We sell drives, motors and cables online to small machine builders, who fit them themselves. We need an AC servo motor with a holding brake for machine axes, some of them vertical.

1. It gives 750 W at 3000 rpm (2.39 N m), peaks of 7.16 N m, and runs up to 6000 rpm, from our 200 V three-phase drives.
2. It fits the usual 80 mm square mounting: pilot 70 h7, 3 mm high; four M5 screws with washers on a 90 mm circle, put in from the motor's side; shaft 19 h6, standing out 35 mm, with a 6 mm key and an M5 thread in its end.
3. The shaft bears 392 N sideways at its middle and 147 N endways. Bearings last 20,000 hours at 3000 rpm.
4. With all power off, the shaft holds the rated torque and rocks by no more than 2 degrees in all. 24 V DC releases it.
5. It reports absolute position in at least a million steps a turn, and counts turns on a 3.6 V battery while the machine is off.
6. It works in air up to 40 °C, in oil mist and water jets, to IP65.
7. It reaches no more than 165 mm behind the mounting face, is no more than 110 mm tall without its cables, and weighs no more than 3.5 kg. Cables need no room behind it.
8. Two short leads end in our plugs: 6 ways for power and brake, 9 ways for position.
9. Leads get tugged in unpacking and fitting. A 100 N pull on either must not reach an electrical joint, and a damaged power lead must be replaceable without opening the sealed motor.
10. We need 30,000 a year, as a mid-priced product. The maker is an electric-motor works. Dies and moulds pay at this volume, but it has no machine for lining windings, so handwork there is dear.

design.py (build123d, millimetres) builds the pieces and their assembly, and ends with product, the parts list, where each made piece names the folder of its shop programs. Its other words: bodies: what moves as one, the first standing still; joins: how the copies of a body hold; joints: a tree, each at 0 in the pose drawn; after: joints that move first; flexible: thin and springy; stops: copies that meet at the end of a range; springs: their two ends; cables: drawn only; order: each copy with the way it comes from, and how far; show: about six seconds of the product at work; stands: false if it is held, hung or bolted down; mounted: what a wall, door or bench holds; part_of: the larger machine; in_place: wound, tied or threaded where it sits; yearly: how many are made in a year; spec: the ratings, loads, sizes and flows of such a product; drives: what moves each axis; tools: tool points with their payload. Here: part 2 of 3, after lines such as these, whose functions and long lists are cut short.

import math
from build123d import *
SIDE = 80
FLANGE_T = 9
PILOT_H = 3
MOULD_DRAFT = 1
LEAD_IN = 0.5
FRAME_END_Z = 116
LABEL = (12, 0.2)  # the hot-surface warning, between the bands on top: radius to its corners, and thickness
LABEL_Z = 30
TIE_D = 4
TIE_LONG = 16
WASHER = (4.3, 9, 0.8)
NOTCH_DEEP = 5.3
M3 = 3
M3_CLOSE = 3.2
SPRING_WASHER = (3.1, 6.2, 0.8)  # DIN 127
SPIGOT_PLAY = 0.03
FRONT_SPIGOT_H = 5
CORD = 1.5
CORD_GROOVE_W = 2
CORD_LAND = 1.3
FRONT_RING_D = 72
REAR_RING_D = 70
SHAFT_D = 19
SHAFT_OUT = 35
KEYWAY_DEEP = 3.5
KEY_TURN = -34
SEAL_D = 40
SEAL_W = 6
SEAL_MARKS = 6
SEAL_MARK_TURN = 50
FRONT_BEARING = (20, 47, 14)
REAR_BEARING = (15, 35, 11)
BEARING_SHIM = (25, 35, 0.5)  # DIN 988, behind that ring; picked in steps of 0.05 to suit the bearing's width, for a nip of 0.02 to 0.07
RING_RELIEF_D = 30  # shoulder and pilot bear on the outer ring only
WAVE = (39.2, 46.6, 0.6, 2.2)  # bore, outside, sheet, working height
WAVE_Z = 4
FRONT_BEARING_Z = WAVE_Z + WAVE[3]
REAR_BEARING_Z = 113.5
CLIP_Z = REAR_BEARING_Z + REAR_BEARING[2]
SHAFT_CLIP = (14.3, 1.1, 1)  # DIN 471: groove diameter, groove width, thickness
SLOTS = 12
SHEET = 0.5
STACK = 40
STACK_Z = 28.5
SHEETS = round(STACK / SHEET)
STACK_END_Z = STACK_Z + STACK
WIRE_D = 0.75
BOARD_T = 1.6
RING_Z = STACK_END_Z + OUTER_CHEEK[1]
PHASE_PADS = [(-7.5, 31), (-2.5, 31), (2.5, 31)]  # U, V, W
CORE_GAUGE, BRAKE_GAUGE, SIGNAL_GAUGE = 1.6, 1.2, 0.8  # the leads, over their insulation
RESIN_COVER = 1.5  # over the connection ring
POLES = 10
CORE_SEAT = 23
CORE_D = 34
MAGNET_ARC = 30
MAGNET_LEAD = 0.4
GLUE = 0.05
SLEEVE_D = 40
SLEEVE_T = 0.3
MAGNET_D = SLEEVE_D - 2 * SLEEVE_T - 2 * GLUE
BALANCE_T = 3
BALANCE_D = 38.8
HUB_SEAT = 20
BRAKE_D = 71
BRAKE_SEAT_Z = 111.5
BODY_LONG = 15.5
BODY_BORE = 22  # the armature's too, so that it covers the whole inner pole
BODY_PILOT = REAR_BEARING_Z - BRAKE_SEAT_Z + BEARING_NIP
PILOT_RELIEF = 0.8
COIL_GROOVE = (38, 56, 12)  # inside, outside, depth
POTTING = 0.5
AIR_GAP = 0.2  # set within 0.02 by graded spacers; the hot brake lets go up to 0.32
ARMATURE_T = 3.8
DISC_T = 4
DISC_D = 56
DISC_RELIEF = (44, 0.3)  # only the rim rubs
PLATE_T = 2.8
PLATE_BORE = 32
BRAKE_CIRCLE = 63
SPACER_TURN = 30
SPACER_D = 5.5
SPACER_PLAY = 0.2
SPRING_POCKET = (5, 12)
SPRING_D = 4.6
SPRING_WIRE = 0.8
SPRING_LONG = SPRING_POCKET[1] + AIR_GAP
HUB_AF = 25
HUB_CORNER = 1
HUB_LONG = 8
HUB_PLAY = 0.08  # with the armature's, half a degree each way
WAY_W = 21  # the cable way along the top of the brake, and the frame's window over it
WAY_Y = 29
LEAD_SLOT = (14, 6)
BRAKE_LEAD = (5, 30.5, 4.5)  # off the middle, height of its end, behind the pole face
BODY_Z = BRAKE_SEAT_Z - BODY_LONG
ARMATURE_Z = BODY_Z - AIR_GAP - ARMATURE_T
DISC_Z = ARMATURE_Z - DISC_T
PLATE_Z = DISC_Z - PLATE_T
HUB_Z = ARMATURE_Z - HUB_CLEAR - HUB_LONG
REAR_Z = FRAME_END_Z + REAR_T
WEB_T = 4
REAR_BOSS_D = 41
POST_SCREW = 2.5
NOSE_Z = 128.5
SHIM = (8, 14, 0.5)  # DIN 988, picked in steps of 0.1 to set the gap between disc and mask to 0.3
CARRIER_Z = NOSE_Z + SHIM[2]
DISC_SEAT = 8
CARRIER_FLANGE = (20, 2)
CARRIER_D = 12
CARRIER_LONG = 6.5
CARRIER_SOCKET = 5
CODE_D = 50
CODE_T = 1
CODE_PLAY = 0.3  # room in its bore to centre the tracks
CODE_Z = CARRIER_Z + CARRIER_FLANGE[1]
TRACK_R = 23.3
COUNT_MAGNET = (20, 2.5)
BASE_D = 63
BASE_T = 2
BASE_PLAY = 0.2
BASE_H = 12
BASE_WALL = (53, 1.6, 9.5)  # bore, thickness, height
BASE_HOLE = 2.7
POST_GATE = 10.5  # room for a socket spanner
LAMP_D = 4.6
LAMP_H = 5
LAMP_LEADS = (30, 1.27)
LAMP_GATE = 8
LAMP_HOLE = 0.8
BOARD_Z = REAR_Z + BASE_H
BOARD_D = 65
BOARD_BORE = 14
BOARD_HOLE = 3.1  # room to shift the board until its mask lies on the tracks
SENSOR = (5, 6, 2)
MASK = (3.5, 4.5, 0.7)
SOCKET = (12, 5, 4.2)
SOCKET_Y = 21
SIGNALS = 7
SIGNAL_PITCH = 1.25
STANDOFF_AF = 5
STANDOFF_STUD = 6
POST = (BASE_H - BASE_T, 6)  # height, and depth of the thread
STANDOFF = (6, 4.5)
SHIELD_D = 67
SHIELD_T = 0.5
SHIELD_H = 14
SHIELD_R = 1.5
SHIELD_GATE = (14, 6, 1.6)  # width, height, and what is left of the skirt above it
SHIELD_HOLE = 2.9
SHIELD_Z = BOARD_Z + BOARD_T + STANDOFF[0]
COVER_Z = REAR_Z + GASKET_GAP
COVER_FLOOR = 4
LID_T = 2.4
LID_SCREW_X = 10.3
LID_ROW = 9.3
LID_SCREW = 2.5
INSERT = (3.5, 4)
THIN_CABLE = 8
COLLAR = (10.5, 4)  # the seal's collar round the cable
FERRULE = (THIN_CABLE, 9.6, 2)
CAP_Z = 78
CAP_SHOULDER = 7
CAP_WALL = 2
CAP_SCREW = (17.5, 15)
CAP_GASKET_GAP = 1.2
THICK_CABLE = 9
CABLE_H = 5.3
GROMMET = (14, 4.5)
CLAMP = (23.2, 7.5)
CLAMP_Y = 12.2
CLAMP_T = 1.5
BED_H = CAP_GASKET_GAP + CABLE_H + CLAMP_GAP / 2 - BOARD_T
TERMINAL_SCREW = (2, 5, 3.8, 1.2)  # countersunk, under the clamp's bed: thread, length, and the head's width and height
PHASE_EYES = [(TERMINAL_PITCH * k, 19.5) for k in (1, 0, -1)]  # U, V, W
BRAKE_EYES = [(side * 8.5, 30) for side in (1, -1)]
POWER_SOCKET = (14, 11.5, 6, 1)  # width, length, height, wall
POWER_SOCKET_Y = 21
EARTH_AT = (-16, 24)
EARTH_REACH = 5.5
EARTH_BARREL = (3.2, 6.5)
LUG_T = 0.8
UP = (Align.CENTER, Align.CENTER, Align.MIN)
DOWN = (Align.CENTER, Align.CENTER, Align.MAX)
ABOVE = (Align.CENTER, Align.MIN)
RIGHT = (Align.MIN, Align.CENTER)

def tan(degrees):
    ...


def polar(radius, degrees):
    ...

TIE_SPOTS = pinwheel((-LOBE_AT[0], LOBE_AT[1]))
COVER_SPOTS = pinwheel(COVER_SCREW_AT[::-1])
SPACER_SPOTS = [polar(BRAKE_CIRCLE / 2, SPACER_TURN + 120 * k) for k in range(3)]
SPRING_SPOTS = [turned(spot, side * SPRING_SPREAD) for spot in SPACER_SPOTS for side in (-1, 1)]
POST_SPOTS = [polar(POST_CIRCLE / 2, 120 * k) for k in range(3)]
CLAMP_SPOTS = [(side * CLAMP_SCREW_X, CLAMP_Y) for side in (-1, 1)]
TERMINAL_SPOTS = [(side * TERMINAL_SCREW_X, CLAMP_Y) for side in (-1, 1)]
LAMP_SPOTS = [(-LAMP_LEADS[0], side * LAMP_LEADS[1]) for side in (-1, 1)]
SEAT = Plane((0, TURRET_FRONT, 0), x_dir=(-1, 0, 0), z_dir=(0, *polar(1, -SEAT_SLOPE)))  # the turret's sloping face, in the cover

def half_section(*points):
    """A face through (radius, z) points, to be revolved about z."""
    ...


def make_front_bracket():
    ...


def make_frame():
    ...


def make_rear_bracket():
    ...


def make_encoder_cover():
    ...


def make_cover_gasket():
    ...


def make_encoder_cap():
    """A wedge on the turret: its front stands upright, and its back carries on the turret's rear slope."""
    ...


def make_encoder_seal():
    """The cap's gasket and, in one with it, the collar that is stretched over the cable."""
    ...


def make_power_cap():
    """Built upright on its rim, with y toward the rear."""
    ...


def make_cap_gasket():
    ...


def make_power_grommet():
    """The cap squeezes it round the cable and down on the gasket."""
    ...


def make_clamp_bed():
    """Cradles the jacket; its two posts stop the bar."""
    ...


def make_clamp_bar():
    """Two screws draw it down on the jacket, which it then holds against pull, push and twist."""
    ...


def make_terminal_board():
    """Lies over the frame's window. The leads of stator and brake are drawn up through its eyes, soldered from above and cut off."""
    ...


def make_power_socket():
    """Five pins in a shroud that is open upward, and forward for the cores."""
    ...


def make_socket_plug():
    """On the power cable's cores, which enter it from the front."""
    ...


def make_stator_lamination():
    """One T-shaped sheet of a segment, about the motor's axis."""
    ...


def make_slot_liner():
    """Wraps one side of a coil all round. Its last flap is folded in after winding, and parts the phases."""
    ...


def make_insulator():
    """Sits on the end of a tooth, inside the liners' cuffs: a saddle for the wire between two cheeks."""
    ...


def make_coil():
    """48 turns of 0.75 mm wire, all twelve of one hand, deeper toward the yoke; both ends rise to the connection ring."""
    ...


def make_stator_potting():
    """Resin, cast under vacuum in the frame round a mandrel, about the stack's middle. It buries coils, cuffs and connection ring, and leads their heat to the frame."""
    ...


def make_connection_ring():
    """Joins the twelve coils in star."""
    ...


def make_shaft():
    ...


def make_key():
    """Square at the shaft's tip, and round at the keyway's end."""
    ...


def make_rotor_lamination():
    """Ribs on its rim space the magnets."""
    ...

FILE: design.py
def make_magnet():
    """North and south poles face outward by turns."""
    with BuildPart() as magnet:
        with BuildSketch():
            Circle(MAGNET_D / 2)
            Circle(CORE_D / 2 + GLUE, mode=Mode.SUBTRACT)
            Polygon((0, 0), polar(SIDE, -MAGNET_ARC / 2), polar(SIDE, MAGNET_ARC / 2), align=None, mode=Mode.INTERSECT)
        extrude(amount=STACK)
        chamfer(magnet.edges().filter_by(GeomType.CIRCLE).group_by(SortBy.RADIUS)[-1], MAGNET_LEAD)  # leads the sleeve on
    return magnet.part


def ring(bore, outside, long):
    with BuildPart() as part:
        with BuildSketch():
            Circle(outside / 2)
            Circle(bore / 2, mode=Mode.SUBTRACT)
        extrude(amount=long)
    return part.part


def make_magnet_sleeve():
    return ring(SLEEVE_D - 2 * SLEEVE_T, SLEEVE_D, STACK + 2 * BALANCE_T)


def make_balance_ring():
    """Closes the magnets in, and is spot-drilled as each rotor's balance asks."""
    return ring(CORE_SEAT, BALANCE_D, BALANCE_T)


# ---------------------------------------------------------------- brake


def hexagon(flats, corner):
    with BuildSketch() as shape:
        RegularPolygon(flats / 2, 6, major_radius=False)
        fillet(shape.vertices(), corner)
    return shape.sketch


def hub_blank():
    """A hexagon whose lead-in ends in a land, so that the punch has no feather edge."""
    with BuildPart() as blank:
        extrude(hexagon(HUB_AF, HUB_CORNER), amount=HUB_LONG - LEAD_IN)
        extrude(Pos(0, 0, HUB_LONG - LEAD_IN) * hexagon(HUB_AF - 0.4, HUB_CORNER - 0.2), amount=LEAD_IN, taper=45)
    return blank.part


def make_brake_hub():
    with BuildPart() as hub:
        add(hub_blank())
        Cylinder(HUB_SEAT / 2, HUB_LONG, align=UP, mode=Mode.SUBTRACT)
    return hub.part


def disc_blank(skin, flats):
    """The friction disc with a skin on both rims, round a hexagon of that size."""
    rim, step, deep = DISC_D / 2, DISC_RELIEF[0] / 2, DISC_RELIEF[1]
    with BuildPart() as disc:
        revolve(half_section((0, deep), (step - deep, deep), (step + skin, -skin), (rim, -skin), (rim, DISC_T + skin), (step + skin, DISC_T + skin), (step - deep, DISC_T - deep), (0, DISC_T - deep)), Axis.Z)
        extrude(hexagon(flats, HUB_CORNER), amount=DISC_T, mode=Mode.SUBTRACT)
    return disc.part


def make_friction_disc():
    """Slides on the hub's flats."""
    return disc_blank(0, HUB_AF + HUB_PLAY)


def cable_way():
    with BuildSketch() as way:
        with Locations((0, WAY_Y)):
            RectangleRounded(WAY_W, 12, 1.5, align=ABOVE)
    return way.sketch


def brake_plate(bore):
    with BuildSketch() as plate:
        Circle(BRAKE_D / 2)
        Circle(bore / 2, mode=Mode.SUBTRACT)
        add(cable_way(), mode=Mode.SUBTRACT)
    return plate.sketch


def make_brake_armature():
    """Three notches slide on the spacers and take the braking torque."""
    with BuildPart() as armature:
        with BuildSketch():
            add(brake_plate(BODY_BORE))
            with PolarLocations(BRAKE_CIRCLE / 2 + 4, 3, SPACER_TURN):
                SlotCenterToCenter(8, SPACER_D + SPACER_PLAY, mode=Mode.SUBTRACT)
        extrude(amount=ARMATURE_T)
    return armature.part


def make_brake_plate():
    with BuildPart() as plate:
        with BuildSketch():
            add(brake_plate(PLATE_BORE))
            with Locations(*SPACER_SPOTS):
                Circle(M3_CLOSE / 2, mode=Mode.SUBTRACT)
        extrude(amount=PLATE_T)
    return plate.part


def make_brake_spacer():
    """Its length sets the air gap: a set is picked, in steps of 0.02, to suit each armature and disc."""
    with BuildPart() as spacer:
        Cylinder(SPACER_D / 2, BODY_Z - DISC_Z, align=UP)
        chamfer(spacer.edges().filter_by(GeomType.CIRCLE), 0.3)
        Cylinder(M3_CLOSE / 2, BODY_Z - DISC_Z, align=UP, mode=Mode.SUBTRACT)
    return spacer.part


def body_outline():
    """The magnet body from its pole face, over its rim, to the pilot that enters the bearing's seat and clamps its outer ring."""
    rim, pilot, end = BRAKE_D / 2, (REAR_BEARING[1] - 2 * SPIGOT_PLAY) / 2, BODY_LONG + BODY_PILOT
    return [(rim - LEAD_IN, 0), (rim, LEAD_IN), (rim, BODY_LONG - LEAD_IN), (rim - LEAD_IN, BODY_LONG), (pilot, BODY_LONG), (pilot, end - 0.3), (pilot - 0.3, end)]


def lead_slot():
    with BuildSketch() as slot:
        with Locations((0, sum(COIL_GROOVE[:2]) / 4)):
            Rectangle(LEAD_SLOT[0], 12, align=ABOVE)
    return slot.sketch


def make_magnet_body():
    with BuildPart() as body:
        revolve(half_section((BODY_BORE / 2, 0), *body_outline(), (BODY_BORE / 2, BODY_LONG + BODY_PILOT)), Axis.Z)
        with Locations((0, 0, BODY_LONG + BODY_PILOT)):
            Cylinder(RING_RELIEF_D / 2, PILOT_RELIEF, align=DOWN, mode=Mode.SUBTRACT)
        add(ring(*COIL_GROOVE), mode=Mode.SUBTRACT)
        with BuildSketch():
            with Locations((0, WAY_Y)):
                Rectangle(WAY_W, 12, align=ABOVE)
        extrude(amount=BODY_LONG, mode=Mode.SUBTRACT)
        extrude(lead_slot(), amount=LEAD_SLOT[1], mode=Mode.SUBTRACT)
        with Locations(*SPRING_SPOTS):
            Cylinder(SPRING_POCKET[0] / 2, SPRING_POCKET[1], align=UP, mode=Mode.SUBTRACT)
        with Locations(*SPACER_SPOTS):
            Cylinder(M3 / 2, BODY_LONG, align=UP, mode=Mode.SUBTRACT)
    return body.part


def make_brake_coil():
    """1080 turns of 0.25 mm wire, 56 ohms, with two solder tails."""
    with BuildPart() as coil:
        with Locations((0, 0, 2 * POTTING)):
            add(ring(COIL_GROOVE[0] + 2 * POTTING, COIL_GROOVE[1] - 2 * POTTING, COIL_GROOVE[2] - 3 * POTTING))
        with BuildSketch(Plane.XZ.offset(-BRAKE_LEAD[1])):
            with Locations(*[(side * BRAKE_LEAD[0], BRAKE_LEAD[2]) for side in (-1, 1)]):
                Circle(WIRE_D / 2)
        extrude(amount=BRAKE_LEAD[1] - COIL_GROOVE[1] / 2 + 3)
    return coil.part


def make_brake_potting():
    """Resin that fills the groove round the coil."""
    with BuildPart() as potting:
        with Locations((0, 0, POTTING)):
            add(ring(COIL_GROOVE[0], COIL_GROOVE[1], COIL_GROOVE[2] - POTTING))
        add(make_brake_coil(), mode=Mode.SUBTRACT)
    return potting.part


def make_brake_spring():
    return ring(SPRING_D - 2 * SPRING_WIRE, SPRING_D, SPRING_LONG)


# ---------------------------------------------------------------- encoder


def make_encoder_base():
    """Centres on the rear bracket's pilot; carries the lamp, and a wall round the disc."""
    bore, thick, high = BASE_WALL
    lean = high * tan(MOULD_DRAFT)
    with BuildPart() as base:
        with BuildSketch():
            Circle(BASE_D / 2)
            Circle((REAR_BOSS_D + BASE_PLAY) / 2, mode=Mode.SUBTRACT)
            with Locations(*POST_SPOTS):
                Circle(BASE_HOLE / 2, mode=Mode.SUBTRACT)
        extrude(amount=BASE_T)
        revolve(half_section((bore / 2, BASE_T), (bore / 2 + thick, BASE_T), (bore / 2 + thick - lean, BASE_T + high), (bore / 2 + lean, BASE_T + high)), Axis.Z)
        with BuildSketch(Plane.XY.offset(BASE_T)):
            with Locations((-bore / 2, 0)):
                Rectangle(8, LAMP_GATE)  # gap for the lamp's leads
            with PolarLocations(bore / 2, len(POST_SPOTS)):
                Rectangle(8, POST_GATE)
        extrude(amount=high, taper=-MOULD_DRAFT, mode=Mode.SUBTRACT)
        with Locations((-TRACK_R, 0, BASE_T)):
            Cylinder(LAMP_D / 2 + GLUE, 0.5, align=DOWN, mode=Mode.SUBTRACT)  # the lamp's seat
    return base.part


def carrier_outline():
    flange, boss = CARRIER_FLANGE[0] / 2, CARRIER_D / 2
    return [(flange, 0), (flange, CARRIER_FLANGE[1]), (boss, CARRIER_FLANGE[1]), (boss, CARRIER_LONG - 0.3), (boss - 0.3, CARRIER_LONG)]


def make_disc_hub():
    """Carries the code disc on the shaft's tail."""
    seat = DISC_SEAT / 2
    with BuildPart() as hub:
        revolve(half_section((seat + 0.3, 0), *carrier_outline(), (M3_CLOSE / 2, CARRIER_LONG), (M3_CLOSE / 2, CARRIER_SOCKET), (seat, CARRIER_SOCKET), (seat, 0.3)), Axis.Z)
    return hub.part


def make_code_disc():
    """Glass, with its three tracks in chrome, the finest of 2048 lines."""
    return ring(CARRIER_D + CODE_PLAY, CODE_D, CODE_T)


def make_count_magnet():
    """Two poles, for the turn counter."""
    return ring(CARRIER_D + 2 * GLUE, *COUNT_MAGNET)


def make_lamp():
    """Lensed LED whose leads are bent round the disc's rim and up into the board."""
    reach = LAMP_LEADS[0] - TRACK_R
    with BuildPart() as lamp:
        Cylinder(LAMP_D / 2, LAMP_H, align=UP)
        fillet(lamp.edges().group_by(Axis.Z)[-1], 1.5)
        for side in (-1, 1):
            with BuildLine() as lead:
                FilletPolyline((0, side * LAMP_LEADS[1], 1), (-reach, side * LAMP_LEADS[1], 1), (-reach, side * LAMP_LEADS[1], BASE_H - BASE_T + BOARD_T + 1.3), radius=1)
            with BuildSketch(Plane(lead.line @ 0, z_dir=lead.line % 0)):
                Circle(0.25)
            sweep(path=lead.line)
    return lamp.part


def make_encoder_board():
    with BuildPart() as board:
        with BuildSketch():
            Circle(BOARD_D / 2)
            Circle(BOARD_BORE / 2, mode=Mode.SUBTRACT)
            with Locations(*POST_SPOTS):
                Circle(BOARD_HOLE / 2, mode=Mode.SUBTRACT)
            with Locations(*LAMP_SPOTS):
                Circle(LAMP_HOLE / 2, mode=Mode.SUBTRACT)
        extrude(amount=BOARD_T)
    return board.part


def block(size):
    with BuildPart() as part:
        Box(*size, align=UP)
    return part.part


def make_photo_sensor():
    return block(SENSOR)


def make_mask():
    """The fixed grating before the sensor."""
    return block(MASK)


def make_signal_socket():
    """Side-entry socket, 1.25 pitch, open toward +y."""
    with BuildPart() as socket:
        Box(*SOCKET, align=UP)
        with Locations((0, 1, SOCKET[2] / 2)):
            Box(SOCKET[0] - 2, SOCKET[1], SOCKET[2] - 1.4, mode=Mode.SUBTRACT)
            with Locations((0, 0, 1.4)):
                Box(2, SOCKET[1], 0.8, mode=Mode.SUBTRACT)  # keyway
    return socket.part


def make_signal_plug():
    with BuildPart() as plug:
        with Locations((0, 1, SOCKET[2] / 2)):
            Box(SOCKET[0] - 1.96, SOCKET[1], SOCKET[2] - 1.4)
            with Locations((0, 0, 1.4)):
                Box(1.9, SOCKET[1], 0.7)  # key
    return plug.part


def hexagon_standoff(high, deep):
    with BuildPart() as standoff:
        with BuildSketch():
            RegularPolygon(STANDOFF_AF / 2, 6, major_radius=False, rotation=30)
        extrude(amount=high)
        with Locations((0, 0, high)):
            Cylinder(POST_SCREW / 2, deep, align=DOWN, mode=Mode.SUBTRACT)
        Cylinder(POST_SCREW / 2, STANDOFF_STUD, align=DOWN)
        chamfer(standoff.edges().group_by(Axis.Z)[0], 0.3)
    return standoff.part


def make_board_post():
    """Clamps the base, and sets the board's height."""
    return hexagon_standoff(*POST)


def make_standoff():
    """Clamps the board once it is aligned, and carries the shield."""
    return hexagon_standoff(*STANDOFF)


def shield_cup(inset, deep):
    """The shield's outside, or with an inset its inside; the cup hangs from z = 0 toward the front."""
    with BuildPart() as cup:
        with Locations((0, 0, SHIELD_T - inset)):
            Cylinder(SHIELD_D / 2 - inset, deep - inset, align=DOWN)
        fillet(cup.edges().group_by(Axis.Z)[-1], SHIELD_R + SHIELD_T - inset)
    return cup.part


def make_shield():
    """Keeps the motor's and the brake's fields off the encoder."""
    with BuildPart() as shield:
        add(shield_cup(0, SHIELD_H))
        add(shield_cup(SHIELD_T, SHIELD_H), mode=Mode.SUBTRACT)
        with BuildSketch():
            with Locations(*POST_SPOTS):
                Circle(SHIELD_HOLE / 2)
        extrude(amount=SHIELD_T, mode=Mode.SUBTRACT)
        with BuildSketch(Plane.XZ):
            with Locations((0, -SHIELD_GATE[2] - SHIELD_GATE[1] / 2)):
                RectangleRounded(*SHIELD_GATE[:2], 1.5)  # for the plug
        extrude(amount=-SHIELD_D, mode=Mode.SUBTRACT)
    return shield.part


# ---------------------------------------------------------------- standard parts


def make_oil_seal():
    """Its open side, with the garter spring, faces the driven machine."""
    shaft, rim = SHAFT_D / 2, SEAL_D / 2
    with BuildPart() as seal:
        revolve(half_section((rim - 0.5, 0), (rim, 0.8), (rim, SEAL_W - 0.4), (rim - 0.4, SEAL_W), (shaft, SEAL_W), (shaft, SEAL_W - 0.3), (shaft + 1.4, SEAL_W - 1.4), (shaft, 1.6), (shaft + 1, 0.4),
                             (shaft + 2.6, 0.4), (shaft + 2.6, 2.8), (rim - 3.4, 2.8), (rim - 3.2, 0.5), (rim - 2.7, 0)), Axis.Z)
        with Locations((0, 0, 1.4)):
            Torus(shaft + 2.8, 0.6)  # garter spring
        with BuildSketch(Plane.XY.offset(2.8)):
            with PolarLocations((shaft + rim) / 2, SEAL_MARKS, SEAL_MARK_TURN):
                with Locations((0, -1.2), (0, 1.2)):
                    Rectangle(2.2, 0.6)
        extrude(amount=0.5, mode=Mode.SUBTRACT)
    return seal.part


def bearing_inner(bore, outside, wide):
    return ring(bore, bore + 0.32 * (outside - bore), wide)


def bearing_outer(bore, outside, wide):
    """The outer ring, with balls and shields as one."""
    near, far = (bore + 0.32 * (outside - bore)) / 2 + 0.1, (bore + 0.68 * (outside - bore)) / 2
    with BuildPart() as outer:
        revolve(half_section((near, 0.3), (far, 0.3), (far, 0), (outside / 2, 0), (outside / 2, wide), (far, wide), (far, wide - 0.3), (near, wide - 0.3)), Axis.Z)
    return outer.part


def make_front_inner_ring():
    return bearing_inner(*FRONT_BEARING)


def make_front_outer_ring():
    return bearing_outer(*FRONT_BEARING)


def make_rear_inner_ring():
    return bearing_inner(*REAR_BEARING)


def make_rear_outer_ring():
    return bearing_outer(*REAR_BEARING)


def make_shaft_circlip():
    inner, wide, lug, gap, hole = SHAFT_CLIP[0] / 2, 2.2, 3.6, 3.3, 1.7
    with BuildPart() as clip:
        with BuildSketch():
            with Locations((0, 0.2 * wide)):
                Circle(inner + 0.8 * wide)
            Rectangle(gap + 2 * lug, inner + lug, align=(Align.CENTER, Align.MAX))
            Circle(inner + lug, mode=Mode.INTERSECT)
            Circle(inner, mode=Mode.SUBTRACT)
            Rectangle(gap, 2 * inner, align=(Align.CENTER, Align.MAX), mode=Mode.SUBTRACT)
            with Locations(*[(side * (gap + lug) / 2, -inner - 1.4) for side in (-1, 1)]):
                Circle(hole / 2, mode=Mode.SUBTRACT)
        extrude(amount=SHAFT_CLIP[2])
    return clip.part


def make_wave_washer():
    wave = (WAVE[3] - WAVE[2]) / 2
    rims = [Edge.make_spline([(*polar(d / 2, a), wave + polar(wave, 3 * a)[0]) for a in range(0, 360, 10)], periodic=True) for d in WAVE[:2]]
    with BuildPart() as washer:
        extrude(Face.make_surface_from_curves(*rims), amount=WAVE[2], dir=(0, 0, 1))
    return washer.part


def o_ring(bore):
    with BuildPart() as cord:
        Torus((bore + CORD) / 2, CORD / 2)
    return cord.part


def make_front_o_ring():
    return o_ring(FRONT_RING_D)


def make_rear_o_ring():
    return o_ring(REAR_RING_D)


def socket_screw(d, long, head, key):
    with BuildPart() as screw:
        revolve(half_section((0, -long), (0.38 * d, -long), (d / 2, 0.12 * d - long), (d / 2, 0), (head / 2, 0), (head / 2, 0.9 * d), (0.45 * head, d), (0, d)), Axis.Z)
        with BuildSketch(Plane.XY.offset(d)):
            RegularPolygon(key / 2, 6, major_radius=False)
        extrude(amount=-0.55 * d, mode=Mode.SUBTRACT)
    return screw.part


def pan_screw(d, long, head=5.6, high=2.4):
    with BuildPart() as screw:
        revolve(half_section((0, -long), (0.38 * d, -long), (d / 2, 0.12 * d - long), (d / 2, 0), (head / 2, 0), (head / 2, high), (0, high)), Axis.Z)
        fillet(screw.edges().group_by(Axis.Z)[-1], 0.55 * high)
        with BuildSketch(Plane.XY.offset(high)):
            Rectangle(d, 0.7)
            Rectangle(0.7, d)
        extrude(amount=-0.6 * high, mode=Mode.SUBTRACT)
    return screw.part


def make_bracket_screw():
    return socket_screw(TIE_D, TIE_LONG, 7, 3)


def make_washer():
    return ring(*WASHER)


def make_brake_screw():
    return socket_screw(M3, 10, 5.5, 2.5)


def make_cap_screw():
    return pan_screw(M3, 12)


def make_cover_screw():
    return pan_screw(M3, 10)


def make_short_pan_screw():
    return pan_screw(M3, 6)


def make_encoder_screw():
    return pan_screw(POST_SCREW, 4, 5, 2.1)


def make_long_pan_screw():
    return pan_screw(M3, 16)


def make_lid_screw():
    return pan_screw(LID_SCREW, 8, 5, 2.1)


def make_terminal_screw():
    """Countersunk, so that the clamp's bed lies flat over it."""
    d, long, head, high = TERMINAL_SCREW
    rim = high - (head - d) / 2
    with BuildPart() as screw:
        revolve(half_section((0, -long), (0.38 * d, -long), (d / 2, 0.12 * d - long), (d / 2, -high), (head / 2, -rim), (head / 2, 0), (0, 0)), Axis.Z)
        with BuildSketch():
            Rectangle(d, 0.5)
            Rectangle(0.5, d)
        extrude(amount=-0.5 * high, mode=Mode.SUBTRACT)
    return screw.part


def make_warning_label():
    """A triangle that is read from the shaft end."""
    with BuildPart() as label:
        with BuildSketch() as sign:
            RegularPolygon(LABEL[0], 3, rotation=90)
            fillet(sign.vertices(), 1.5)
        extrude(amount=LABEL[1])
    return label.part


def make_insert():
    """Knurled brass, melted in."""
    with BuildPart() as insert:
        Cylinder(INSERT[0] / 2, INSERT[1], align=DOWN)
        Cylinder(LID_SCREW / 2, INSERT[1], align=DOWN, mode=Mode.SUBTRACT)
    return insert.part


def make_spring_washer():
    """Pressed flat."""
    return ring(*SPRING_WASHER)


def make_shim():
    return ring(*SHIM)


def make_bearing_shim():
    return ring(*BEARING_SHIM)


def make_ferrule():
    """Crimped on the jacket under the seal's collar, and too large for the cap's hole."""
    return ring(*FERRULE)


def make_earth_terminal():
    """Ring terminal whose crimp barrel is bent up square."""
    with BuildPart() as terminal:
        with BuildSketch():
            Circle(2.8)
            Rectangle(EARTH_REACH, 3, align=RIGHT)
            Circle(M3_CLOSE / 2, mode=Mode.SUBTRACT)
        extrude(amount=-LUG_T)
        with Locations((EARTH_REACH, 0, 0)):
            Cylinder(EARTH_BARREL[0] / 2, EARTH_BARREL[1], align=DOWN)
    return terminal.part


def cable_plug(columns, rows):
    """Free-hanging nylon plug, 4.14 pitch, lying along +x from where the cable enters."""
    pitch, long = 4.14, 24
    with BuildPart() as plug:
        Box(long / 2, columns * pitch + 1.4, rows * pitch + 1.4, align=(Align.MIN, Align.CENTER, Align.CENTER))
        with BuildSketch(Plane.YZ.offset(long / 2)):
            with GridLocations(pitch, pitch, columns, rows):
                RectangleRounded(3.6, 3.6, 0.7)
                Circle(1.1, mode=Mode.SUBTRACT)
        extrude(amount=long / 2)
        with Locations((long / 4, 0, rows * pitch / 2 + 0.7)):
            Box(3, 4, 2, align=UP)
            with Locations((5, 0, 1.5)):
                Box(18, 4, 1.2, align=UP)  # latch, which also keys it
    return plug.part


def make_power_plug():
    return cable_plug(3, 2)


def make_encoder_plug():
    return cable_plug(3, 3)


# ---------------------------------------------------------------- assembly

AXIS = Plane((0, 0, SIDE / 2), x_dir=(-1, 0, 0), z_dir=(0, 1, 0)).location
DECK = Pos(0, CAP_Z, SIDE)  # the frame's top, at the cap's front
CAP_TOP = DECK * Pos(0, 0, CAP_GASKET_GAP)
LID = AXIS * Pos(0, 0, COVER_Z) * SEAT.location
FORWARD = Rot(0, 180, 0)  # turns a piece to face the shaft end
TEETH = [360 / SLOTS * k for k in range(SLOTS)]
POWER_PLUG_AT = Location((-148, 99, 4.84), 124)
ENCODER_PLUG_AT = Location((-166, 88, 6.91), 165)


def at(z, spot=(0, 0), turn=0):
    return AXIS * Location((*spot, z), turn)


if __name__ == "__main__":
    stator_lamination, insulator, slot_liner, coil = make_stator_lamination(), make_insulator(), make_slot_liner(), make_coil()
    rotor_lamination, magnet, balance_ring = make_rotor_lamination(), make_magnet(), make_balance_ring()
    brake_spacer, brake_spring, standoff = make_brake_spacer(), make_brake_spring(), make_standoff()
    bracket_screw, washer, brake_screw, cover_screw = make_bracket_screw(), make_washer(), make_brake_screw(), make_cover_screw()
    long_pan_screw, cap_screw, short_pan_screw = make_long_pan_screw(), make_cap_screw(), make_short_pan_screw()
    encoder_screw, lid_screw, insert = make_encoder_screw(), make_lid_screw(), make_insert()
    board_post, terminal_screw = make_board_post(), make_terminal_screw()
    middle = STACK_Z + STACK / 2
    assembly = Compound(children=[
        at(0) * make_front_bracket(),  # Front bracket-1
        at(FLANGE_T) * make_frame(),  # Frame-1
        at(FRAME_END_Z) * make_rear_bracket(),  # Rear bracket-1
        at(FLANGE_T + FRONT_SPIGOT_H - CORD_LAND - CORD_GROOVE_W / 2) * make_front_o_ring(),  # Front O-ring-1
        at(BRAKE_SEAT_Z + CORD_LAND + CORD_GROOVE_W / 2) * make_rear_o_ring(),  # Rear O-ring-1
        *[at(NOTCH_DEEP - WASHER[2], spot) * washer for spot in TIE_SPOTS],  # Washer
        *[at(REAR_Z, spot) * washer for spot in TIE_SPOTS],  # Washer
        *[at(NOTCH_DEEP - WASHER[2], spot) * FORWARD * bracket_screw for spot in TIE_SPOTS],  # Bracket screw
        *[at(REAR_Z + WASHER[2], spot) * bracket_screw for spot in TIE_SPOTS],  # Bracket screw
        at(-PILOT_H) * make_oil_seal(),  # Oil seal-1
        at(FRONT_BEARING_Z) * make_front_outer_ring(),  # Front bearing outer ring-1
        at(FRONT_BEARING_Z) * make_front_inner_ring(),  # Front bearing inner ring-1
        at(CLIP_Z) * make_shaft_circlip(),  # Shaft circlip-1
        at(REAR_BEARING_Z) * make_rear_outer_ring(),  # Rear bearing outer ring-1
        at(REAR_BEARING_Z) * make_rear_inner_ring(),  # Rear bearing inner ring-1
        at(CLIP_Z) * make_bearing_shim(),  # Bearing shim-1
        at(WAVE_Z) * make_wave_washer(),  # Wave washer-1
        *[at(STACK_Z + SHEET * k, turn=tooth) * stator_lamination for tooth in TEETH for k in range(SHEETS)],  # Stator lamination
        *[at(middle, turn=tooth) * way * slot_liner for tooth in TEETH for way in (Location(), FORWARD)],  # Slot liner
        *[at(middle, turn=tooth) * way * Pos(0, 0, STACK / 2) * insulator for tooth in TEETH for way in (Location(), FORWARD)],  # Insulator
        *[at(middle, turn=tooth) * coil for tooth in TEETH],  # Stator coil
        at(RING_Z) * make_connection_ring(),  # Connection ring-1
        at(middle) * make_stator_potting(),  # Stator potting-1
        at(0, turn=KEY_TURN) * make_shaft(),  # Shaft-1
        at(-SHAFT_OUT, polar(SHAFT_D / 2 - KEYWAY_DEEP, KEY_TURN), KEY_TURN) * make_key(),  # Key-1
        *[at(STACK_Z + SHEET * k) * rotor_lamination for k in range(SHEETS)],  # Rotor lamination
        *[at(STACK_Z, turn=360 / POLES * k) * magnet for k in range(POLES)],  # Rotor magnet
        *[at(z) * balance_ring for z in (STACK_Z - BALANCE_T, STACK_END_Z)],  # Balance ring
        at(STACK_Z - BALANCE_T) * make_magnet_sleeve(),  # Magnet sleeve-1
        at(HUB_Z) * make_brake_hub(),  # Brake hub-1
        at(DISC_Z) * make_friction_disc(),  # Friction disc-1
        at(BODY_Z) * make_magnet_body(),  # Brake magnet body-1
        at(BODY_Z) * make_brake_coil(),  # Brake coil-1
        at(BODY_Z) * make_brake_potting(),  # Brake potting-1
        at(ARMATURE_Z) * make_brake_armature(),  # Brake armature-1
        at(PLATE_Z) * make_brake_plate(),  # Brake end plate-1
        *[at(DISC_Z, spot) * brake_spacer for spot in SPACER_SPOTS],  # Brake spacer
        *[at(BODY_Z - AIR_GAP, spot) * brake_spring for spot in SPRING_SPOTS],  # Brake spring
        *[at(PLATE_Z, spot) * FORWARD * long_pan_screw for spot in SPACER_SPOTS],  # End plate screw
        *[at(BRAKE_SEAT_Z + WEB_T, spot) * brake_screw for spot in SPACER_SPOTS],  # Brake screw
        at(REAR_Z) * make_encoder_base(),  # Encoder base-1
        *[at(REAR_Z + BASE_T, spot) * board_post for spot in POST_SPOTS],  # Board post
        at(REAR_Z + BASE_T - 0.5, (-TRACK_R, 0)) * make_lamp(),  # Encoder lamp-1
        at(NOSE_Z) * make_shim(),  # Encoder shim-1
        at(CARRIER_Z) * make_disc_hub(),  # Disc hub-1
        at(CODE_Z) * make_code_disc(),  # Code disc-1
        at(CODE_Z + CODE_T) * make_count_magnet(),  # Turn count magnet-1
        at(CARRIER_Z + CARRIER_LONG) * short_pan_screw,  # Hub screw-1
        at(BOARD_Z) * make_encoder_board(),  # Encoder board-1
        at(BOARD_Z - SENSOR[2], (-TRACK_R, 0)) * make_photo_sensor(),  # Photo sensor-1
        at(BOARD_Z - SENSOR[2] - MASK[2], (-TRACK_R, 0)) * make_mask(),  # Encoder mask-1
        at(BOARD_Z + BOARD_T, (0, SOCKET_Y)) * make_signal_socket(),  # Signal socket-1
        at(BOARD_Z + BOARD_T, (0, SOCKET_Y)) * make_signal_plug(),  # Signal plug-1
        *[at(BOARD_Z + BOARD_T, spot) * standoff for spot in POST_SPOTS],  # Standoff
        at(SHIELD_Z) * make_shield(),  # Encoder shield-1
        *[at(SHIELD_Z + SHIELD_T, spot) * encoder_screw for spot in POST_SPOTS],  # Encoder screw
        at(REAR_Z) * make_cover_gasket(),  # Cover gasket-1
        at(COVER_Z) * make_encoder_cover(),  # Encoder cover-1
        *[at(COVER_Z + COVER_FLOOR, spot) * cover_screw for spot in COVER_SPOTS],  # Cover screw
        *[LID * Pos(side * LID_SCREW_X, LID_ROW, 0) * insert for side in (-1, 1)],  # Cover insert
        LID * Pos(0, LID_ROW, -COLLAR[1] - FERRULE[2]) * make_ferrule(),  # Encoder cable ferrule-1
        LID * make_encoder_seal(),  # Encoder cable seal-1
        LID * Pos(0, 0, CAP_GASKET_GAP) * make_encoder_cap(),  # Encoder cable cap-1
        *[LID * Pos(side * LID_SCREW_X, LID_ROW, CAP_GASKET_GAP + LID_T) * lid_screw for side in (-1, 1)],  # Encoder cap screw
        Pos(0, LABEL_Z, SIDE) * make_warning_label(),  # Warning label-1
        DECK * make_cap_gasket(),  # Cap gasket-1
        DECK * make_terminal_board(),  # Terminal board-1
        *[DECK * Pos(*spot, BOARD_T) * terminal_screw for spot in TERMINAL_SPOTS],  # Terminal screw
        DECK * Pos(0, 0, BOARD_T) * make_power_socket(),  # Power socket-1
        DECK * Pos(0, 0, BOARD_T + POWER_SOCKET[3]) * make_socket_plug(),  # Socket plug-1
        DECK * Pos(0, 0, BOARD_T) * make_clamp_bed(),  # Clamp bed-1

        DECK * Pos(0, 0, BOARD_T + BED_H) * make_clamp_bar(),  # Cable clamp-1
        *[DECK * Pos(*spot, BOARD_T + BED_H + CLAMP_T) * long_pan_screw for spot in CLAMP_SPOTS],  # Clamp screw
        DECK * Location(EARTH_AT, -90) * FORWARD * make_earth_terminal(),  # Earth terminal-1
        DECK * Pos(*EARTH_AT, LUG_T) * make_spring_washer(),  # Earth washer-1
        DECK * Pos(*EARTH_AT, LUG_T + SPRING_WASHER[2]) * short_pan_screw,  # Earth screw-1
        CAP_TOP * Pos(0, CAP_WALL + GROMMET[1], 0) * Rot(90, 0, 0) * make_power_grommet(),  # Power grommet-1
        CAP_TOP * make_power_cap(),  # Power cable cap-1
        *[CAP_TOP * Pos(side * CAP_SCREW[0], CAP_SCREW[1], CAP_SHOULDER) * cap_screw for side in (-1, 1)],  # Power cap screw
        POWER_PLUG_AT * make_power_plug(),  # Power plug-1
        ENCODER_PLUG_AT * make_encoder_plug(),  # Encoder plug-1
    ])


# ---------------------------------------------------------------- leads


def spot3(x, y, z):
    """A point of the motor's own frame, in the product's."""
    return [-x, z, y + SIDE / 2]


def way3(x, y, z):
    return [-x, z, y]


def lead(d, colour, *stations):
    """A core through (point, direction) pairs of the motor's own frame."""
    return {"d": d, "finish": colour, "through": [["frame", spot3(*point), way3(*way)] for point, way in stations]}


def cable(d, first_way, points, last_way):
    """A jacketed cable that runs straight through its cap, and then smoothly through points of the product's frame."""
    ways = [first_way, first_way, *[(Vector(c) - Vector(b)).normalized() + (Vector(b) - Vector(a)).normalized() for a, b, c in zip(points[1:], points[2:], points[3:])], last_way]
    return {"d": d, "finish": "black rubber", "through": [["frame", list(point), list(Vector(way).normalized())] for point, way in zip(points, ways)]}


REARWARD, UPWARD, DOWNWARD = (0, 0, 1), (0, 1, 0), (0, -1, 0)
CABLE_Y = SIDE / 2 + CAP_GASKET_GAP + CABLE_H
JACKET_PAST = 1.5  # the jackets run on beyond clamp and ferrule
JACKET_Z = CAP_Z + CLAMP_Y + CLAMP[1] / 2 + JACKET_PAST
JACKET_DEEP = COLLAR[1] + FERRULE[2] + JACKET_PAST
CORE_CIRCLE = 5.2  # the six cores in the jacket, with the earth on top
LEAD_BEND = 6.5
PHASES = ("red plastic", "white plastic", "black plastic")


def on_deck(spot, high):
    """A place on the frame's top, under the cap, in the motor's own frame."""
    return -spot[0], SIDE / 2 + high, CAP_Z + spot[1]


def phase_lead(colour, pad, eye):
    """From the connection ring along the brake's cable way, and up to the terminal board."""
    x, y, z = on_deck(eye, 0)
    return lead(CORE_GAUGE, colour, ((*pad, RING_Z + BOARD_T), REARWARD), ((*pad, RING_Z + BOARD_T + RESIN_COVER), REARWARD), ((x, pad[1], z - LEAD_BEND), REARWARD),
                ((x, pad[1] + LEAD_BEND, z), UPWARD), ((x, y, z), UPWARD))


def brake_lead(side, eye):
    return lead(BRAKE_GAUGE, "yellow plastic", ((side * BRAKE_LEAD[0], BRAKE_LEAD[1], BODY_Z + BRAKE_LEAD[2]), REARWARD), (on_deck(eye, -2), UPWARD), (on_deck(eye, 0), UPWARD))


def plug_core(d, colour, turn):
    """From the end of the jacket into the plug."""
    x, y = polar(CORE_CIRCLE / 2, turn)
    return lead(d, colour, ((x, CABLE_Y + y, JACKET_Z), REARWARD), ((x, CABLE_Y + y, CAP_Z + POWER_SOCKET_Y), REARWARD))


def earth_core():
    """It arches over the plug, and is the only core with slack: the last to part."""
    x, y, z = on_deck((EARTH_AT[0], EARTH_AT[1] + EARTH_REACH), EARTH_BARREL[1])
    return lead(CORE_GAUGE, "green plastic", ((0, CABLE_Y + CORE_CIRCLE / 2, JACKET_Z), REARWARD), ((0, y + 4.2, z - LEAD_BEND), (0, 0.35, 1)), ((LEAD_BEND, y + 5.6, z), (1, 0, 0)),
                ((x - 5.6, y + 5.6, z), (1, 0, 0)), ((x, y, z), DOWNWARD))


def under_lid(x, deep):
    return tuple((Pos(0, 0, COVER_Z) * SEAT.location * Pos(x, LID_ROW, -deep)).position)


def signal_core(k, colour):
    across = k - (SIGNALS - 1) / 2
    return lead(SIGNAL_GAUGE, colour, (under_lid(-across * SIGNAL_GAUGE, JACKET_DEEP), tuple(-SEAT.z_dir)), ((across * SIGNAL_PITCH, SOCKET_Y + 10, BOARD_Z + BOARD_T + SOCKET[2] / 2), DOWNWARD),
                ((across * SIGNAL_PITCH, SOCKET_Y + SOCKET[1] / 2 + 1, BOARD_Z + BOARD_T + SOCKET[2] / 2), DOWNWARD))


LID_NORMAL = way3(*SEAT.z_dir)
POWER_RUN = [spot3(0, CABLE_Y, JACKET_Z), spot3(0, CABLE_Y, CAP_Z), (-7, 57, 87), (-31, 38, 85), (-46, 29, 74), (-56, 21, 55), (-62, 20, 44), (-73, 21, 27), (-88, 27, 12), (-107, 42, 5), (-130, 72, 5),
             tuple(POWER_PLUG_AT.position)]
ENCODER_RUN = [spot3(*under_lid(0, JACKET_DEEP)), spot3(*under_lid(0, -2)), (-8, 114, 104), (-24, 98, 103), (-42, 88, 94), (-62, 81, 80), (-85, 77, 59), (-109, 76, 38), (-135, 80, 17), tuple(ENCODER_PLUG_AT.position)]

# ---------------------------------------------------------------- product

BLACK, PALE = "#1c1d20 plastic", "#d8dadc rubber"


def made(folder, material, finish):
    return {"folder": folder, "material": material, "finish": finish}


def unit(name, material, finish, grams):
    return {"bought": name, "material": material, "finish": finish, "grams": grams}


def standoff_unit(high, deep, grams):
    threads = [{"male": True, "d": POST_SCREW, "pitch": 0.45, "from": [0, 0, 0], "to": [0, 0, -STANDOFF_STUD]}, {"male": False, "d": POST_SCREW, "pitch": 0.45, "from": [0, 0, high], "to": [0, 0, high - deep]}]
    return {**unit(f"male-female hexagon standoff M2.5 x {high} + {STANDOFF_STUD}, {STANDOFF_AF} across flats, brass", "brass", "brass", grams), "threads": threads}


def copies(name, count, first=1):
    return [f"{name}-{k}" for k in range(first, first + count)]


def put(names, way, travel):
    return {"put": [names] if isinstance(names, str) else names, "from": way, "travel": travel}


FRONT, REAR, TOP = [0, -1, 0], [0, 1, 0], [0, 0, 1]
STATOR_SHEETS = [copies("Stator lamination", SHEETS, 1 + SHEETS * k) for k in range(SLOTS)]
ROTOR_SHEETS = copies("Rotor lamination", SHEETS)
MAGNETS = copies("Rotor magnet", POLES)


def segment_steps(k):
    """Stack one segment, line its flanks, cap its ends and wind it."""
    across = way3(*polar(1, TEETH[k]), 0)
    return [*[put(sheet, REAR, 10) for sheet in STATOR_SHEETS[k]],
            put(f"Slot liner-{2 * k + 1}", across, 15), put(f"Slot liner-{2 * k + 2}", [-v for v in across], 15),
            put(f"Insulator-{2 * k + 1}", REAR, 10), put(f"Insulator-{2 * k + 2}", FRONT, 10), {"put": [f"Stator coil-{k + 1}"], "in_place": "wound"}]


def segment_joins(k):
    coil = f"Stator coil-{k + 1}"
    return [*[[a, b, "glue"] for a, b in zip(STATOR_SHEETS[k], STATOR_SHEETS[k][1:])],  # bonding varnish
            *[[coil, held, "tie"] for held in (*copies("Insulator", 2, 2 * k + 1), *copies("Slot liner", 2, 2 * k + 1))],
            [coil, "Connection ring-1", "solder"],
            *[["Stator potting-1", held, "glue"] for held in (coil, STATOR_SHEETS[k][0], STATOR_SHEETS[k][-1], *copies("Insulator", 2, 2 * k + 1))]]


product = {
    "name": "AC servo motor, 750 W, with holding brake",
    "yearly": 30000,
    "part_of": "machine axis",
    "stands": False,
    "mounted": ["Front bracket-1"],
    "pieces": {
        "Front bracket": made("front_bracket", "aluminium A380", "aluminium"),
        "Frame": made("frame", "aluminium 6063-T6", "anodised aluminium"),
        "Rear bracket": made("rear_bracket", "aluminium A380", "aluminium"),
        "Encoder cover": made("encoder_cover", "PBT-GF30 V0", BLACK),
        "Encoder cable cap": made("encoder_cap", "PBT-GF30 V0", BLACK),
        "Power cable cap": made("power_cap", "PBT-GF30 V0", BLACK),
        "Cover gasket": made("cover_gasket", "silicone", PALE),
        "Cap gasket": made("cap_gasket", "silicone", PALE),
        "Encoder cable seal": made("encoder_seal", "rubber NBR", "black rubber"),
        "Power grommet": made("power_grommet", "rubber FKM", "black rubber"),
        "Terminal board": made("terminal_board", "FR4", "green"),
        "Clamp bed": made("clamp_bed", "PBT-GF30 V0", BLACK),
        "Cable clamp": made("cable_clamp", "steel DC01", "zinc steel"),
        "Stator lamination": made("stator_lamination", "electrical steel M400-50A", "grey steel"),
        "Slot liner": {**made("slot_liner", "PET", "white plastic"), "flexible": True},
        "Insulator": made("insulator", "PBT-GF30 V0", "#e8e0c8 plastic"),
        "Connection ring": made("connection_ring", "FR4", "green"),
        "Shaft": made("shaft", "steel C45", "steel"),
        "Rotor lamination": made("rotor_lamination", "electrical steel M400-50A", "grey steel"),
        "Magnet sleeve": made("magnet_sleeve", "stainless steel 304", "stainless steel"),
        "Balance ring": made("balance_ring", "aluminium 5052-H32", "aluminium"),
        "Brake hub": made("brake_hub", "sintered steel", "blackened steel"),
        "Friction disc": made("friction_disc", "bakelite", "#5a4632 plastic"),
        "Brake magnet body": made("magnet_body", "mild steel S235", "zinc steel"),
        "Brake armature": made("brake_armature", "steel DC01", "zinc steel"),
        "Brake end plate": made("brake_plate", "steel DC01", "zinc steel"),
        "Brake spacer": made("brake_spacer", "stainless steel 303", "stainless steel"),
        "Brake spring": made("brake_spring", "spring steel", "steel"),
        "Encoder base": made("encoder_base", "PPS-GF40", BLACK),
        "Disc hub": made("disc_hub", "aluminium 6061-T6", "aluminium"),
        "Encoder board": made("encoder_board", "FR4", "green"),
        "Encoder shield": made("shield", "steel DC01", "zinc steel"),
        "Stator coil": unit("enamelled copper winding wire 0.75 mm, class F, 5.6 m (48 turns)", "copper", "copper", 22),
        "Stator potting": unit("epoxy potting resin, mineral-filled, 1 W/m K, class F", "resin", "black plastic", 80),
        "Brake coil": unit("enamelled copper winding wire 0.25 mm, 160 m (1080 turns, coil 24 V 10 W)", "copper", "copper", 70),
        "Brake potting": unit("epoxy potting resin, class F", "resin", "black plastic", 5),
        "Rotor magnet": unit("NdFeB arc magnet N42SH, R19.65 x R17.05 x 40, nickel plated, five of each polarity", "steel", "nickel", 7.5),
        "Key": unit("parallel key with one round end, DIN6885 AB 6 x 6 x 25, steel C45", "steel C45", "steel", 6.8),
        "Oil seal": unit("rotary shaft seal 19 x 40 x 6, type AS, FKM", "rubber FKM", "black rubber", 11),
        "Front bearing outer ring": {"bought": "BEARING 6204", "grams": 76},  # both bearings are ordered ZZ C3, with polyurea grease
        "Front bearing inner ring": {"bought": "BEARING 6204", "grams": 30},
        "Rear bearing outer ring": {"bought": "BEARING 6202", "grams": 32},
        "Rear bearing inner ring": {"bought": "BEARING 6202", "grams": 13},
        "Shaft circlip": unit("shaft circlip DIN 471 15 x 1, groove 14.3 x 1.1", "spring steel", "blackened spring steel", 0.7),
        "Bearing shim": unit("shim ring 25 x 35 x 0.5, steel, DIN 988", "steel", "steel", 1.85),
        "Wave washer": {**unit("wave spring washer for bearing 6204, 46.6 x 39.2 x 0.6, 90 N", "spring steel", "bright steel", 2.3), "flexible": True},
        "Front O-ring": {"bought": "ORING 72x1.5"},  # both O-rings are ordered in FKM, for the hot frame
        "Rear O-ring": {"bought": "ORING 70x1.5"},
        "Encoder lamp": unit("lensed red LED 660 nm, TO-46, 1.9 V 20 mA", "steel", "nickel", 0.3),
        "Code disc": unit("glass code disc 50 x 12 x 1, three chrome tracks", "glass", "clear", 4.6),
        "Encoder mask": unit("glass reticle 3.5 x 4.5 for the code disc", "glass", "clear", 0.03),
        "Photo sensor": unit("photodiode array chip with amplifiers, sine and cosine of three tracks, 3.3 V", "plastic", "black plastic", 0.1),
        "Turn count magnet": unit("bonded ferrite ring magnet 20 x 12 x 2.5, oriented, Br 0.25 T, two poles across its diameter", "ferrite", "black", 1.8),
        "Signal socket": unit("board socket, 7 ways, 1.25 pitch, side entry, keyed", "PA6", "white plastic", 0.3),
        "Signal plug": unit("crimp plug, 7 ways, 1.25 pitch, keyed", "PA6", "white plastic", 0.2),
        "Board post": standoff_unit(*POST, 1.8),
        "Standoff": standoff_unit(*STANDOFF, 1.1),
        "Power socket": unit("board socket, 3 + 2 ways, 5 pitch, top entry, 300 V 10 A, keyed", "PA6", "white plastic", 0.9),
        "Socket plug": unit("angled crimp plug, 3 + 2 ways, 5 pitch, 300 V 10 A, keyed", "PA6", "white plastic", 1.2),
        "Earth terminal": unit("angled crimp ring terminal M3, 0.5-1.5 mm2, tinned", "copper", "tin", 0.6),
        "Earth washer": unit("spring lock washer M3, DIN 127 B, 3.1 x 6.2 x 0.8", "spring steel", "zinc steel", 0.1),
        "Encoder shim": unit("shim ring 8 x 14 x 0.5, steel, DIN 988", "steel", "steel", 0.4),
        "Encoder cable ferrule": unit("crimp ferrule for 8 mm cable, 9.6 x 2, brass", "brass", "brass", 0.4),
        "Cover insert": {"bought": "INSERT M2.5x4"},
        "Power plug": unit("cable plug, 6 ways, 4.14 pitch, 600 V 9 A, keyed and latched", "PA6", "white plastic", 4),
        "Encoder plug": unit("cable plug, 9 ways, 4.14 pitch, keyed and latched", "PA6", "white plastic", 5),
        "Bracket screw": {"bought": "ISO4762 M4x16", "finish": "blackened steel"},
        "Washer": {"bought": "ISO7089 M4", "finish": "blackened steel"},
        "Brake screw": {"bought": "ISO4762 M3x10"},
        "End plate screw": {"bought": "ISO7045 M3x16"},
        "Power cap screw": {"bought": "ISO7045 M3x12", "finish": "blackened steel"},
        "Cover screw": {"bought": "ISO7045 M3x10", "finish": "blackened steel"},
        "Earth screw": {"bought": "ISO7045 M3x6"},
        "Hub screw": {"bought": "ISO7045 M3x6"},
        "Clamp screw": {"bought": "ISO7045 M3x16"},
        "Terminal screw": {**unit("countersunk screw M2 x 5, cross recess, ISO 7046, zinc-plated steel", "steel", "zinc steel", 0.15),
                           "threads": [{"male": True, "d": TERMINAL_SCREW[0], "pitch": 0.4, "from": [0, 0, -TERMINAL_SCREW[3]], "to": [0, 0, -TERMINAL_SCREW[1]]}]},
        "Warning label": unit("hot-surface warning label, ISO 7010 W017, polyester, oil-proof, for 150 C", "PET", "yellow plastic", 0.05),
        "Encoder screw": {"bought": "ISO7045 M2.5x4"},
        "Encoder cap screw": {"bought": "ISO7045 M2.5x8", "finish": "blackened steel"},
    },
    "bodies": {
        "frame": ["Front bracket-1"],
        "rotor": ["Shaft-1", "Key-1", "Front bearing inner ring-1", "Rear bearing inner ring-1", "Shaft circlip-1", *ROTOR_SHEETS, *MAGNETS, *copies("Balance ring", 2), "Magnet sleeve-1",
                  "Brake hub-1", "Encoder shim-1", "Disc hub-1", "Code disc-1", "Turn count magnet-1", "Hub screw-1",
                  "Friction disc-1"],  # it also floats along the hub when the brake lets go
        "armature": ["Brake armature-1"],
    },
    "joins": [
        *[join for k in range(SLOTS) for join in segment_joins(k)],
        *[[held, "Shaft-1", "press"] for held in (*ROTOR_SHEETS, *copies("Balance ring", 2), "Brake hub-1", "Front bearing inner ring-1", "Rear bearing inner ring-1", "Key-1")],
        *[[magnet, held, "glue"] for magnet in MAGNETS for held in (*copies("Balance ring", 2), "Magnet sleeve-1")],  # the same epoxy beds them on all sheets of the core, between its ribs
        ["Oil seal-1", "Front bracket-1", "press"],  # its rubber rim is sold 0.2 over size, and is drawn as it sits
        [STATOR_SHEETS[0][-1], "Frame-1", "press"],
        ["Stator potting-1", "Frame-1", "glue"], ["Stator potting-1", "Connection ring-1", "glue"],
        ["Shaft circlip-1", "Shaft-1", "snap"],
        ["Brake potting-1", "Brake magnet body-1", "glue"], ["Brake potting-1", "Brake coil-1", "glue"],
        ["Hub screw-1", "Shaft-1", "glue"], ["Disc hub-1", "Shaft-1", "glue"],  # thread lock, on the seat too
        *[[screw, "Brake magnet body-1", "glue"] for screw in (*copies("End plate screw", 3), *copies("Brake screw", 3))],  # thread lock
        *[[screw, "Rear bracket-1", "glue"] for screw in copies("Board post", 3)],  # thread lock
        *[[f"{upper}-{k}", f"{lower}-{k}", "glue"] for k in (1, 2, 3) for upper, lower in (("Standoff", "Board post"), ("Encoder screw", "Standoff"))],  # thread lock
        *[[screw, "Frame-1", "glue"] for screw in (*copies("Bracket screw", 8), *copies("Clamp screw", 2), *copies("Terminal screw", 2))],  # thread lock
        ["Warning label-1", "Frame-1", "glue"],
        *[[insert, "Encoder cover-1", "press"] for insert in copies("Cover insert", 2)],  # set in hot
        ["Code disc-1", "Disc hub-1", "glue"], ["Turn count magnet-1", "Disc hub-1", "glue"],
        ["Encoder lamp-1", "Encoder base-1", "glue"], ["Encoder lamp-1", "Encoder board-1", "solder"],
        ["Photo sensor-1", "Encoder board-1", "solder"], ["Encoder mask-1", "Photo sensor-1", "glue"],
        ["Signal socket-1", "Encoder board-1", "solder"], ["Signal plug-1", "Signal socket-1", "press"],  # held by its contacts and a friction lock
        ["Power socket-1", "Terminal board-1", "solder"], ["Socket plug-1", "Power socket-1", "press"],  # held by its contacts
    ],
    "joints": [
        {"name": "shaft", "type": "hinge", "on": "frame", "moves": "rotor", "at": spot3(0, 0, 0), "axis": FRONT, "after": {"brake": AIR_GAP}},
        {"name": "brake", "type": "slide", "on": "frame", "moves": "armature", "at": spot3(0, 0, ARMATURE_Z), "axis": REAR, "range": [0, AIR_GAP]},
    ],
    "stops": [{"joint": "brake", "at": 0, "between": ["Brake armature-1", "Friction disc-1"]}, {"joint": "brake", "at": AIR_GAP, "between": ["Brake armature-1", "Brake magnet body-1"]}],
    "springs": [{"copy": f"Brake spring-{k + 1}", "from": ["frame", spot3(*spot, BODY_Z + SPRING_POCKET[1])], "to": ["armature", spot3(*spot, BODY_Z - AIR_GAP)]} for k, spot in enumerate(SPRING_SPOTS)],
    # 192 turns a phase in a field of 0.93 T give 2.4 N m at 4.1 A and 7.2 N m at 17.4 A crest, with 106 V of back EMF at 3000 rpm.
    # At 4.1 A the hot winding loses 62 W. On a mounting plate in air of 40 C the frame reaches 105 C, and the hottest turn 130 C of the 155 C that it bears.
    # Six springs of 34.2 N on two faces, friction 0.4 at a mean radius of 25 mm, hold 4.1 N m, and still the rated 2.39 N m at a friction of 0.24.
    # At 120 C and 21.6 V the brake's coil pulls with 380 N across the new gap, and with 230 N across a worn one of 0.3, where the springs give 200 N.
    "drives": [{"joint": "shaft", "by": ["Stator coil-1", "Rotor magnet-1"], "rated": 2.39, "peak": 7.16, "speed": 36000, "brake": True}],
    "tools": [{"on": "Shaft-1", "at": spot3(0, 0, -SHAFT_OUT / 2), "payload_kg": 40}],
    # Rails. The drive with its fuses, the brake's relay and the stop button are in the cabinet, and are left out.
    #   U, V, W: from the drive, 200 V three-phase, 4.1 A rated, 17.4 A crest; power cable, 0.75 mm2 cores, to the terminal board's socket, and by three leads to the connection ring and its twelve coils in star.
    #   Earth: power cable, to its own screw on the frame, on a spot that is left bare.
    #   Brake: 24 V, 0.42 A from the brake's relay; power cable, two yellow cores, to the same socket, and by two leads to the coil's tails. A stop cuts it and the drive's torque, and the springs hold the shaft.
    #   Encoder: 5 V, 0.1 A from the drive; 3.6 V, 15 uA from the battery box, only while the 5 V is off; encoder cable, with the RS-485 pair and the screen, to the board's socket.
    "cables": [
        cable(THICK_CABLE, FRONT, POWER_RUN, tuple(Plane(POWER_PLUG_AT).x_dir)),
        cable(THIN_CABLE, LID_NORMAL, ENCODER_RUN, tuple(Plane(ENCODER_PLUG_AT).x_dir)),
        *[plug_core(CORE_GAUGE, colour, turn) for colour, turn in zip(PHASES, (150, 270, 30))],
        *[plug_core(BRAKE_GAUGE, "yellow plastic", turn) for turn in (210, 330)],
        earth_core(),
        *[phase_lead(*phase) for phase in zip(PHASES, PHASE_PADS, PHASE_EYES)],
        *[brake_lead(side, eye) for side, eye in zip((-1, 1), BRAKE_EYES)],
        *[signal_core(k, f"{colour} plastic") for k, colour in enumerate(("white", "black", "red", "pink", "blue", "purple", "green"))],
    ],
    "order": [
        put("Front bracket-1", TOP, 100), put("Wave washer-1", REAR, 20), put("Front O-ring-1", REAR, 20),
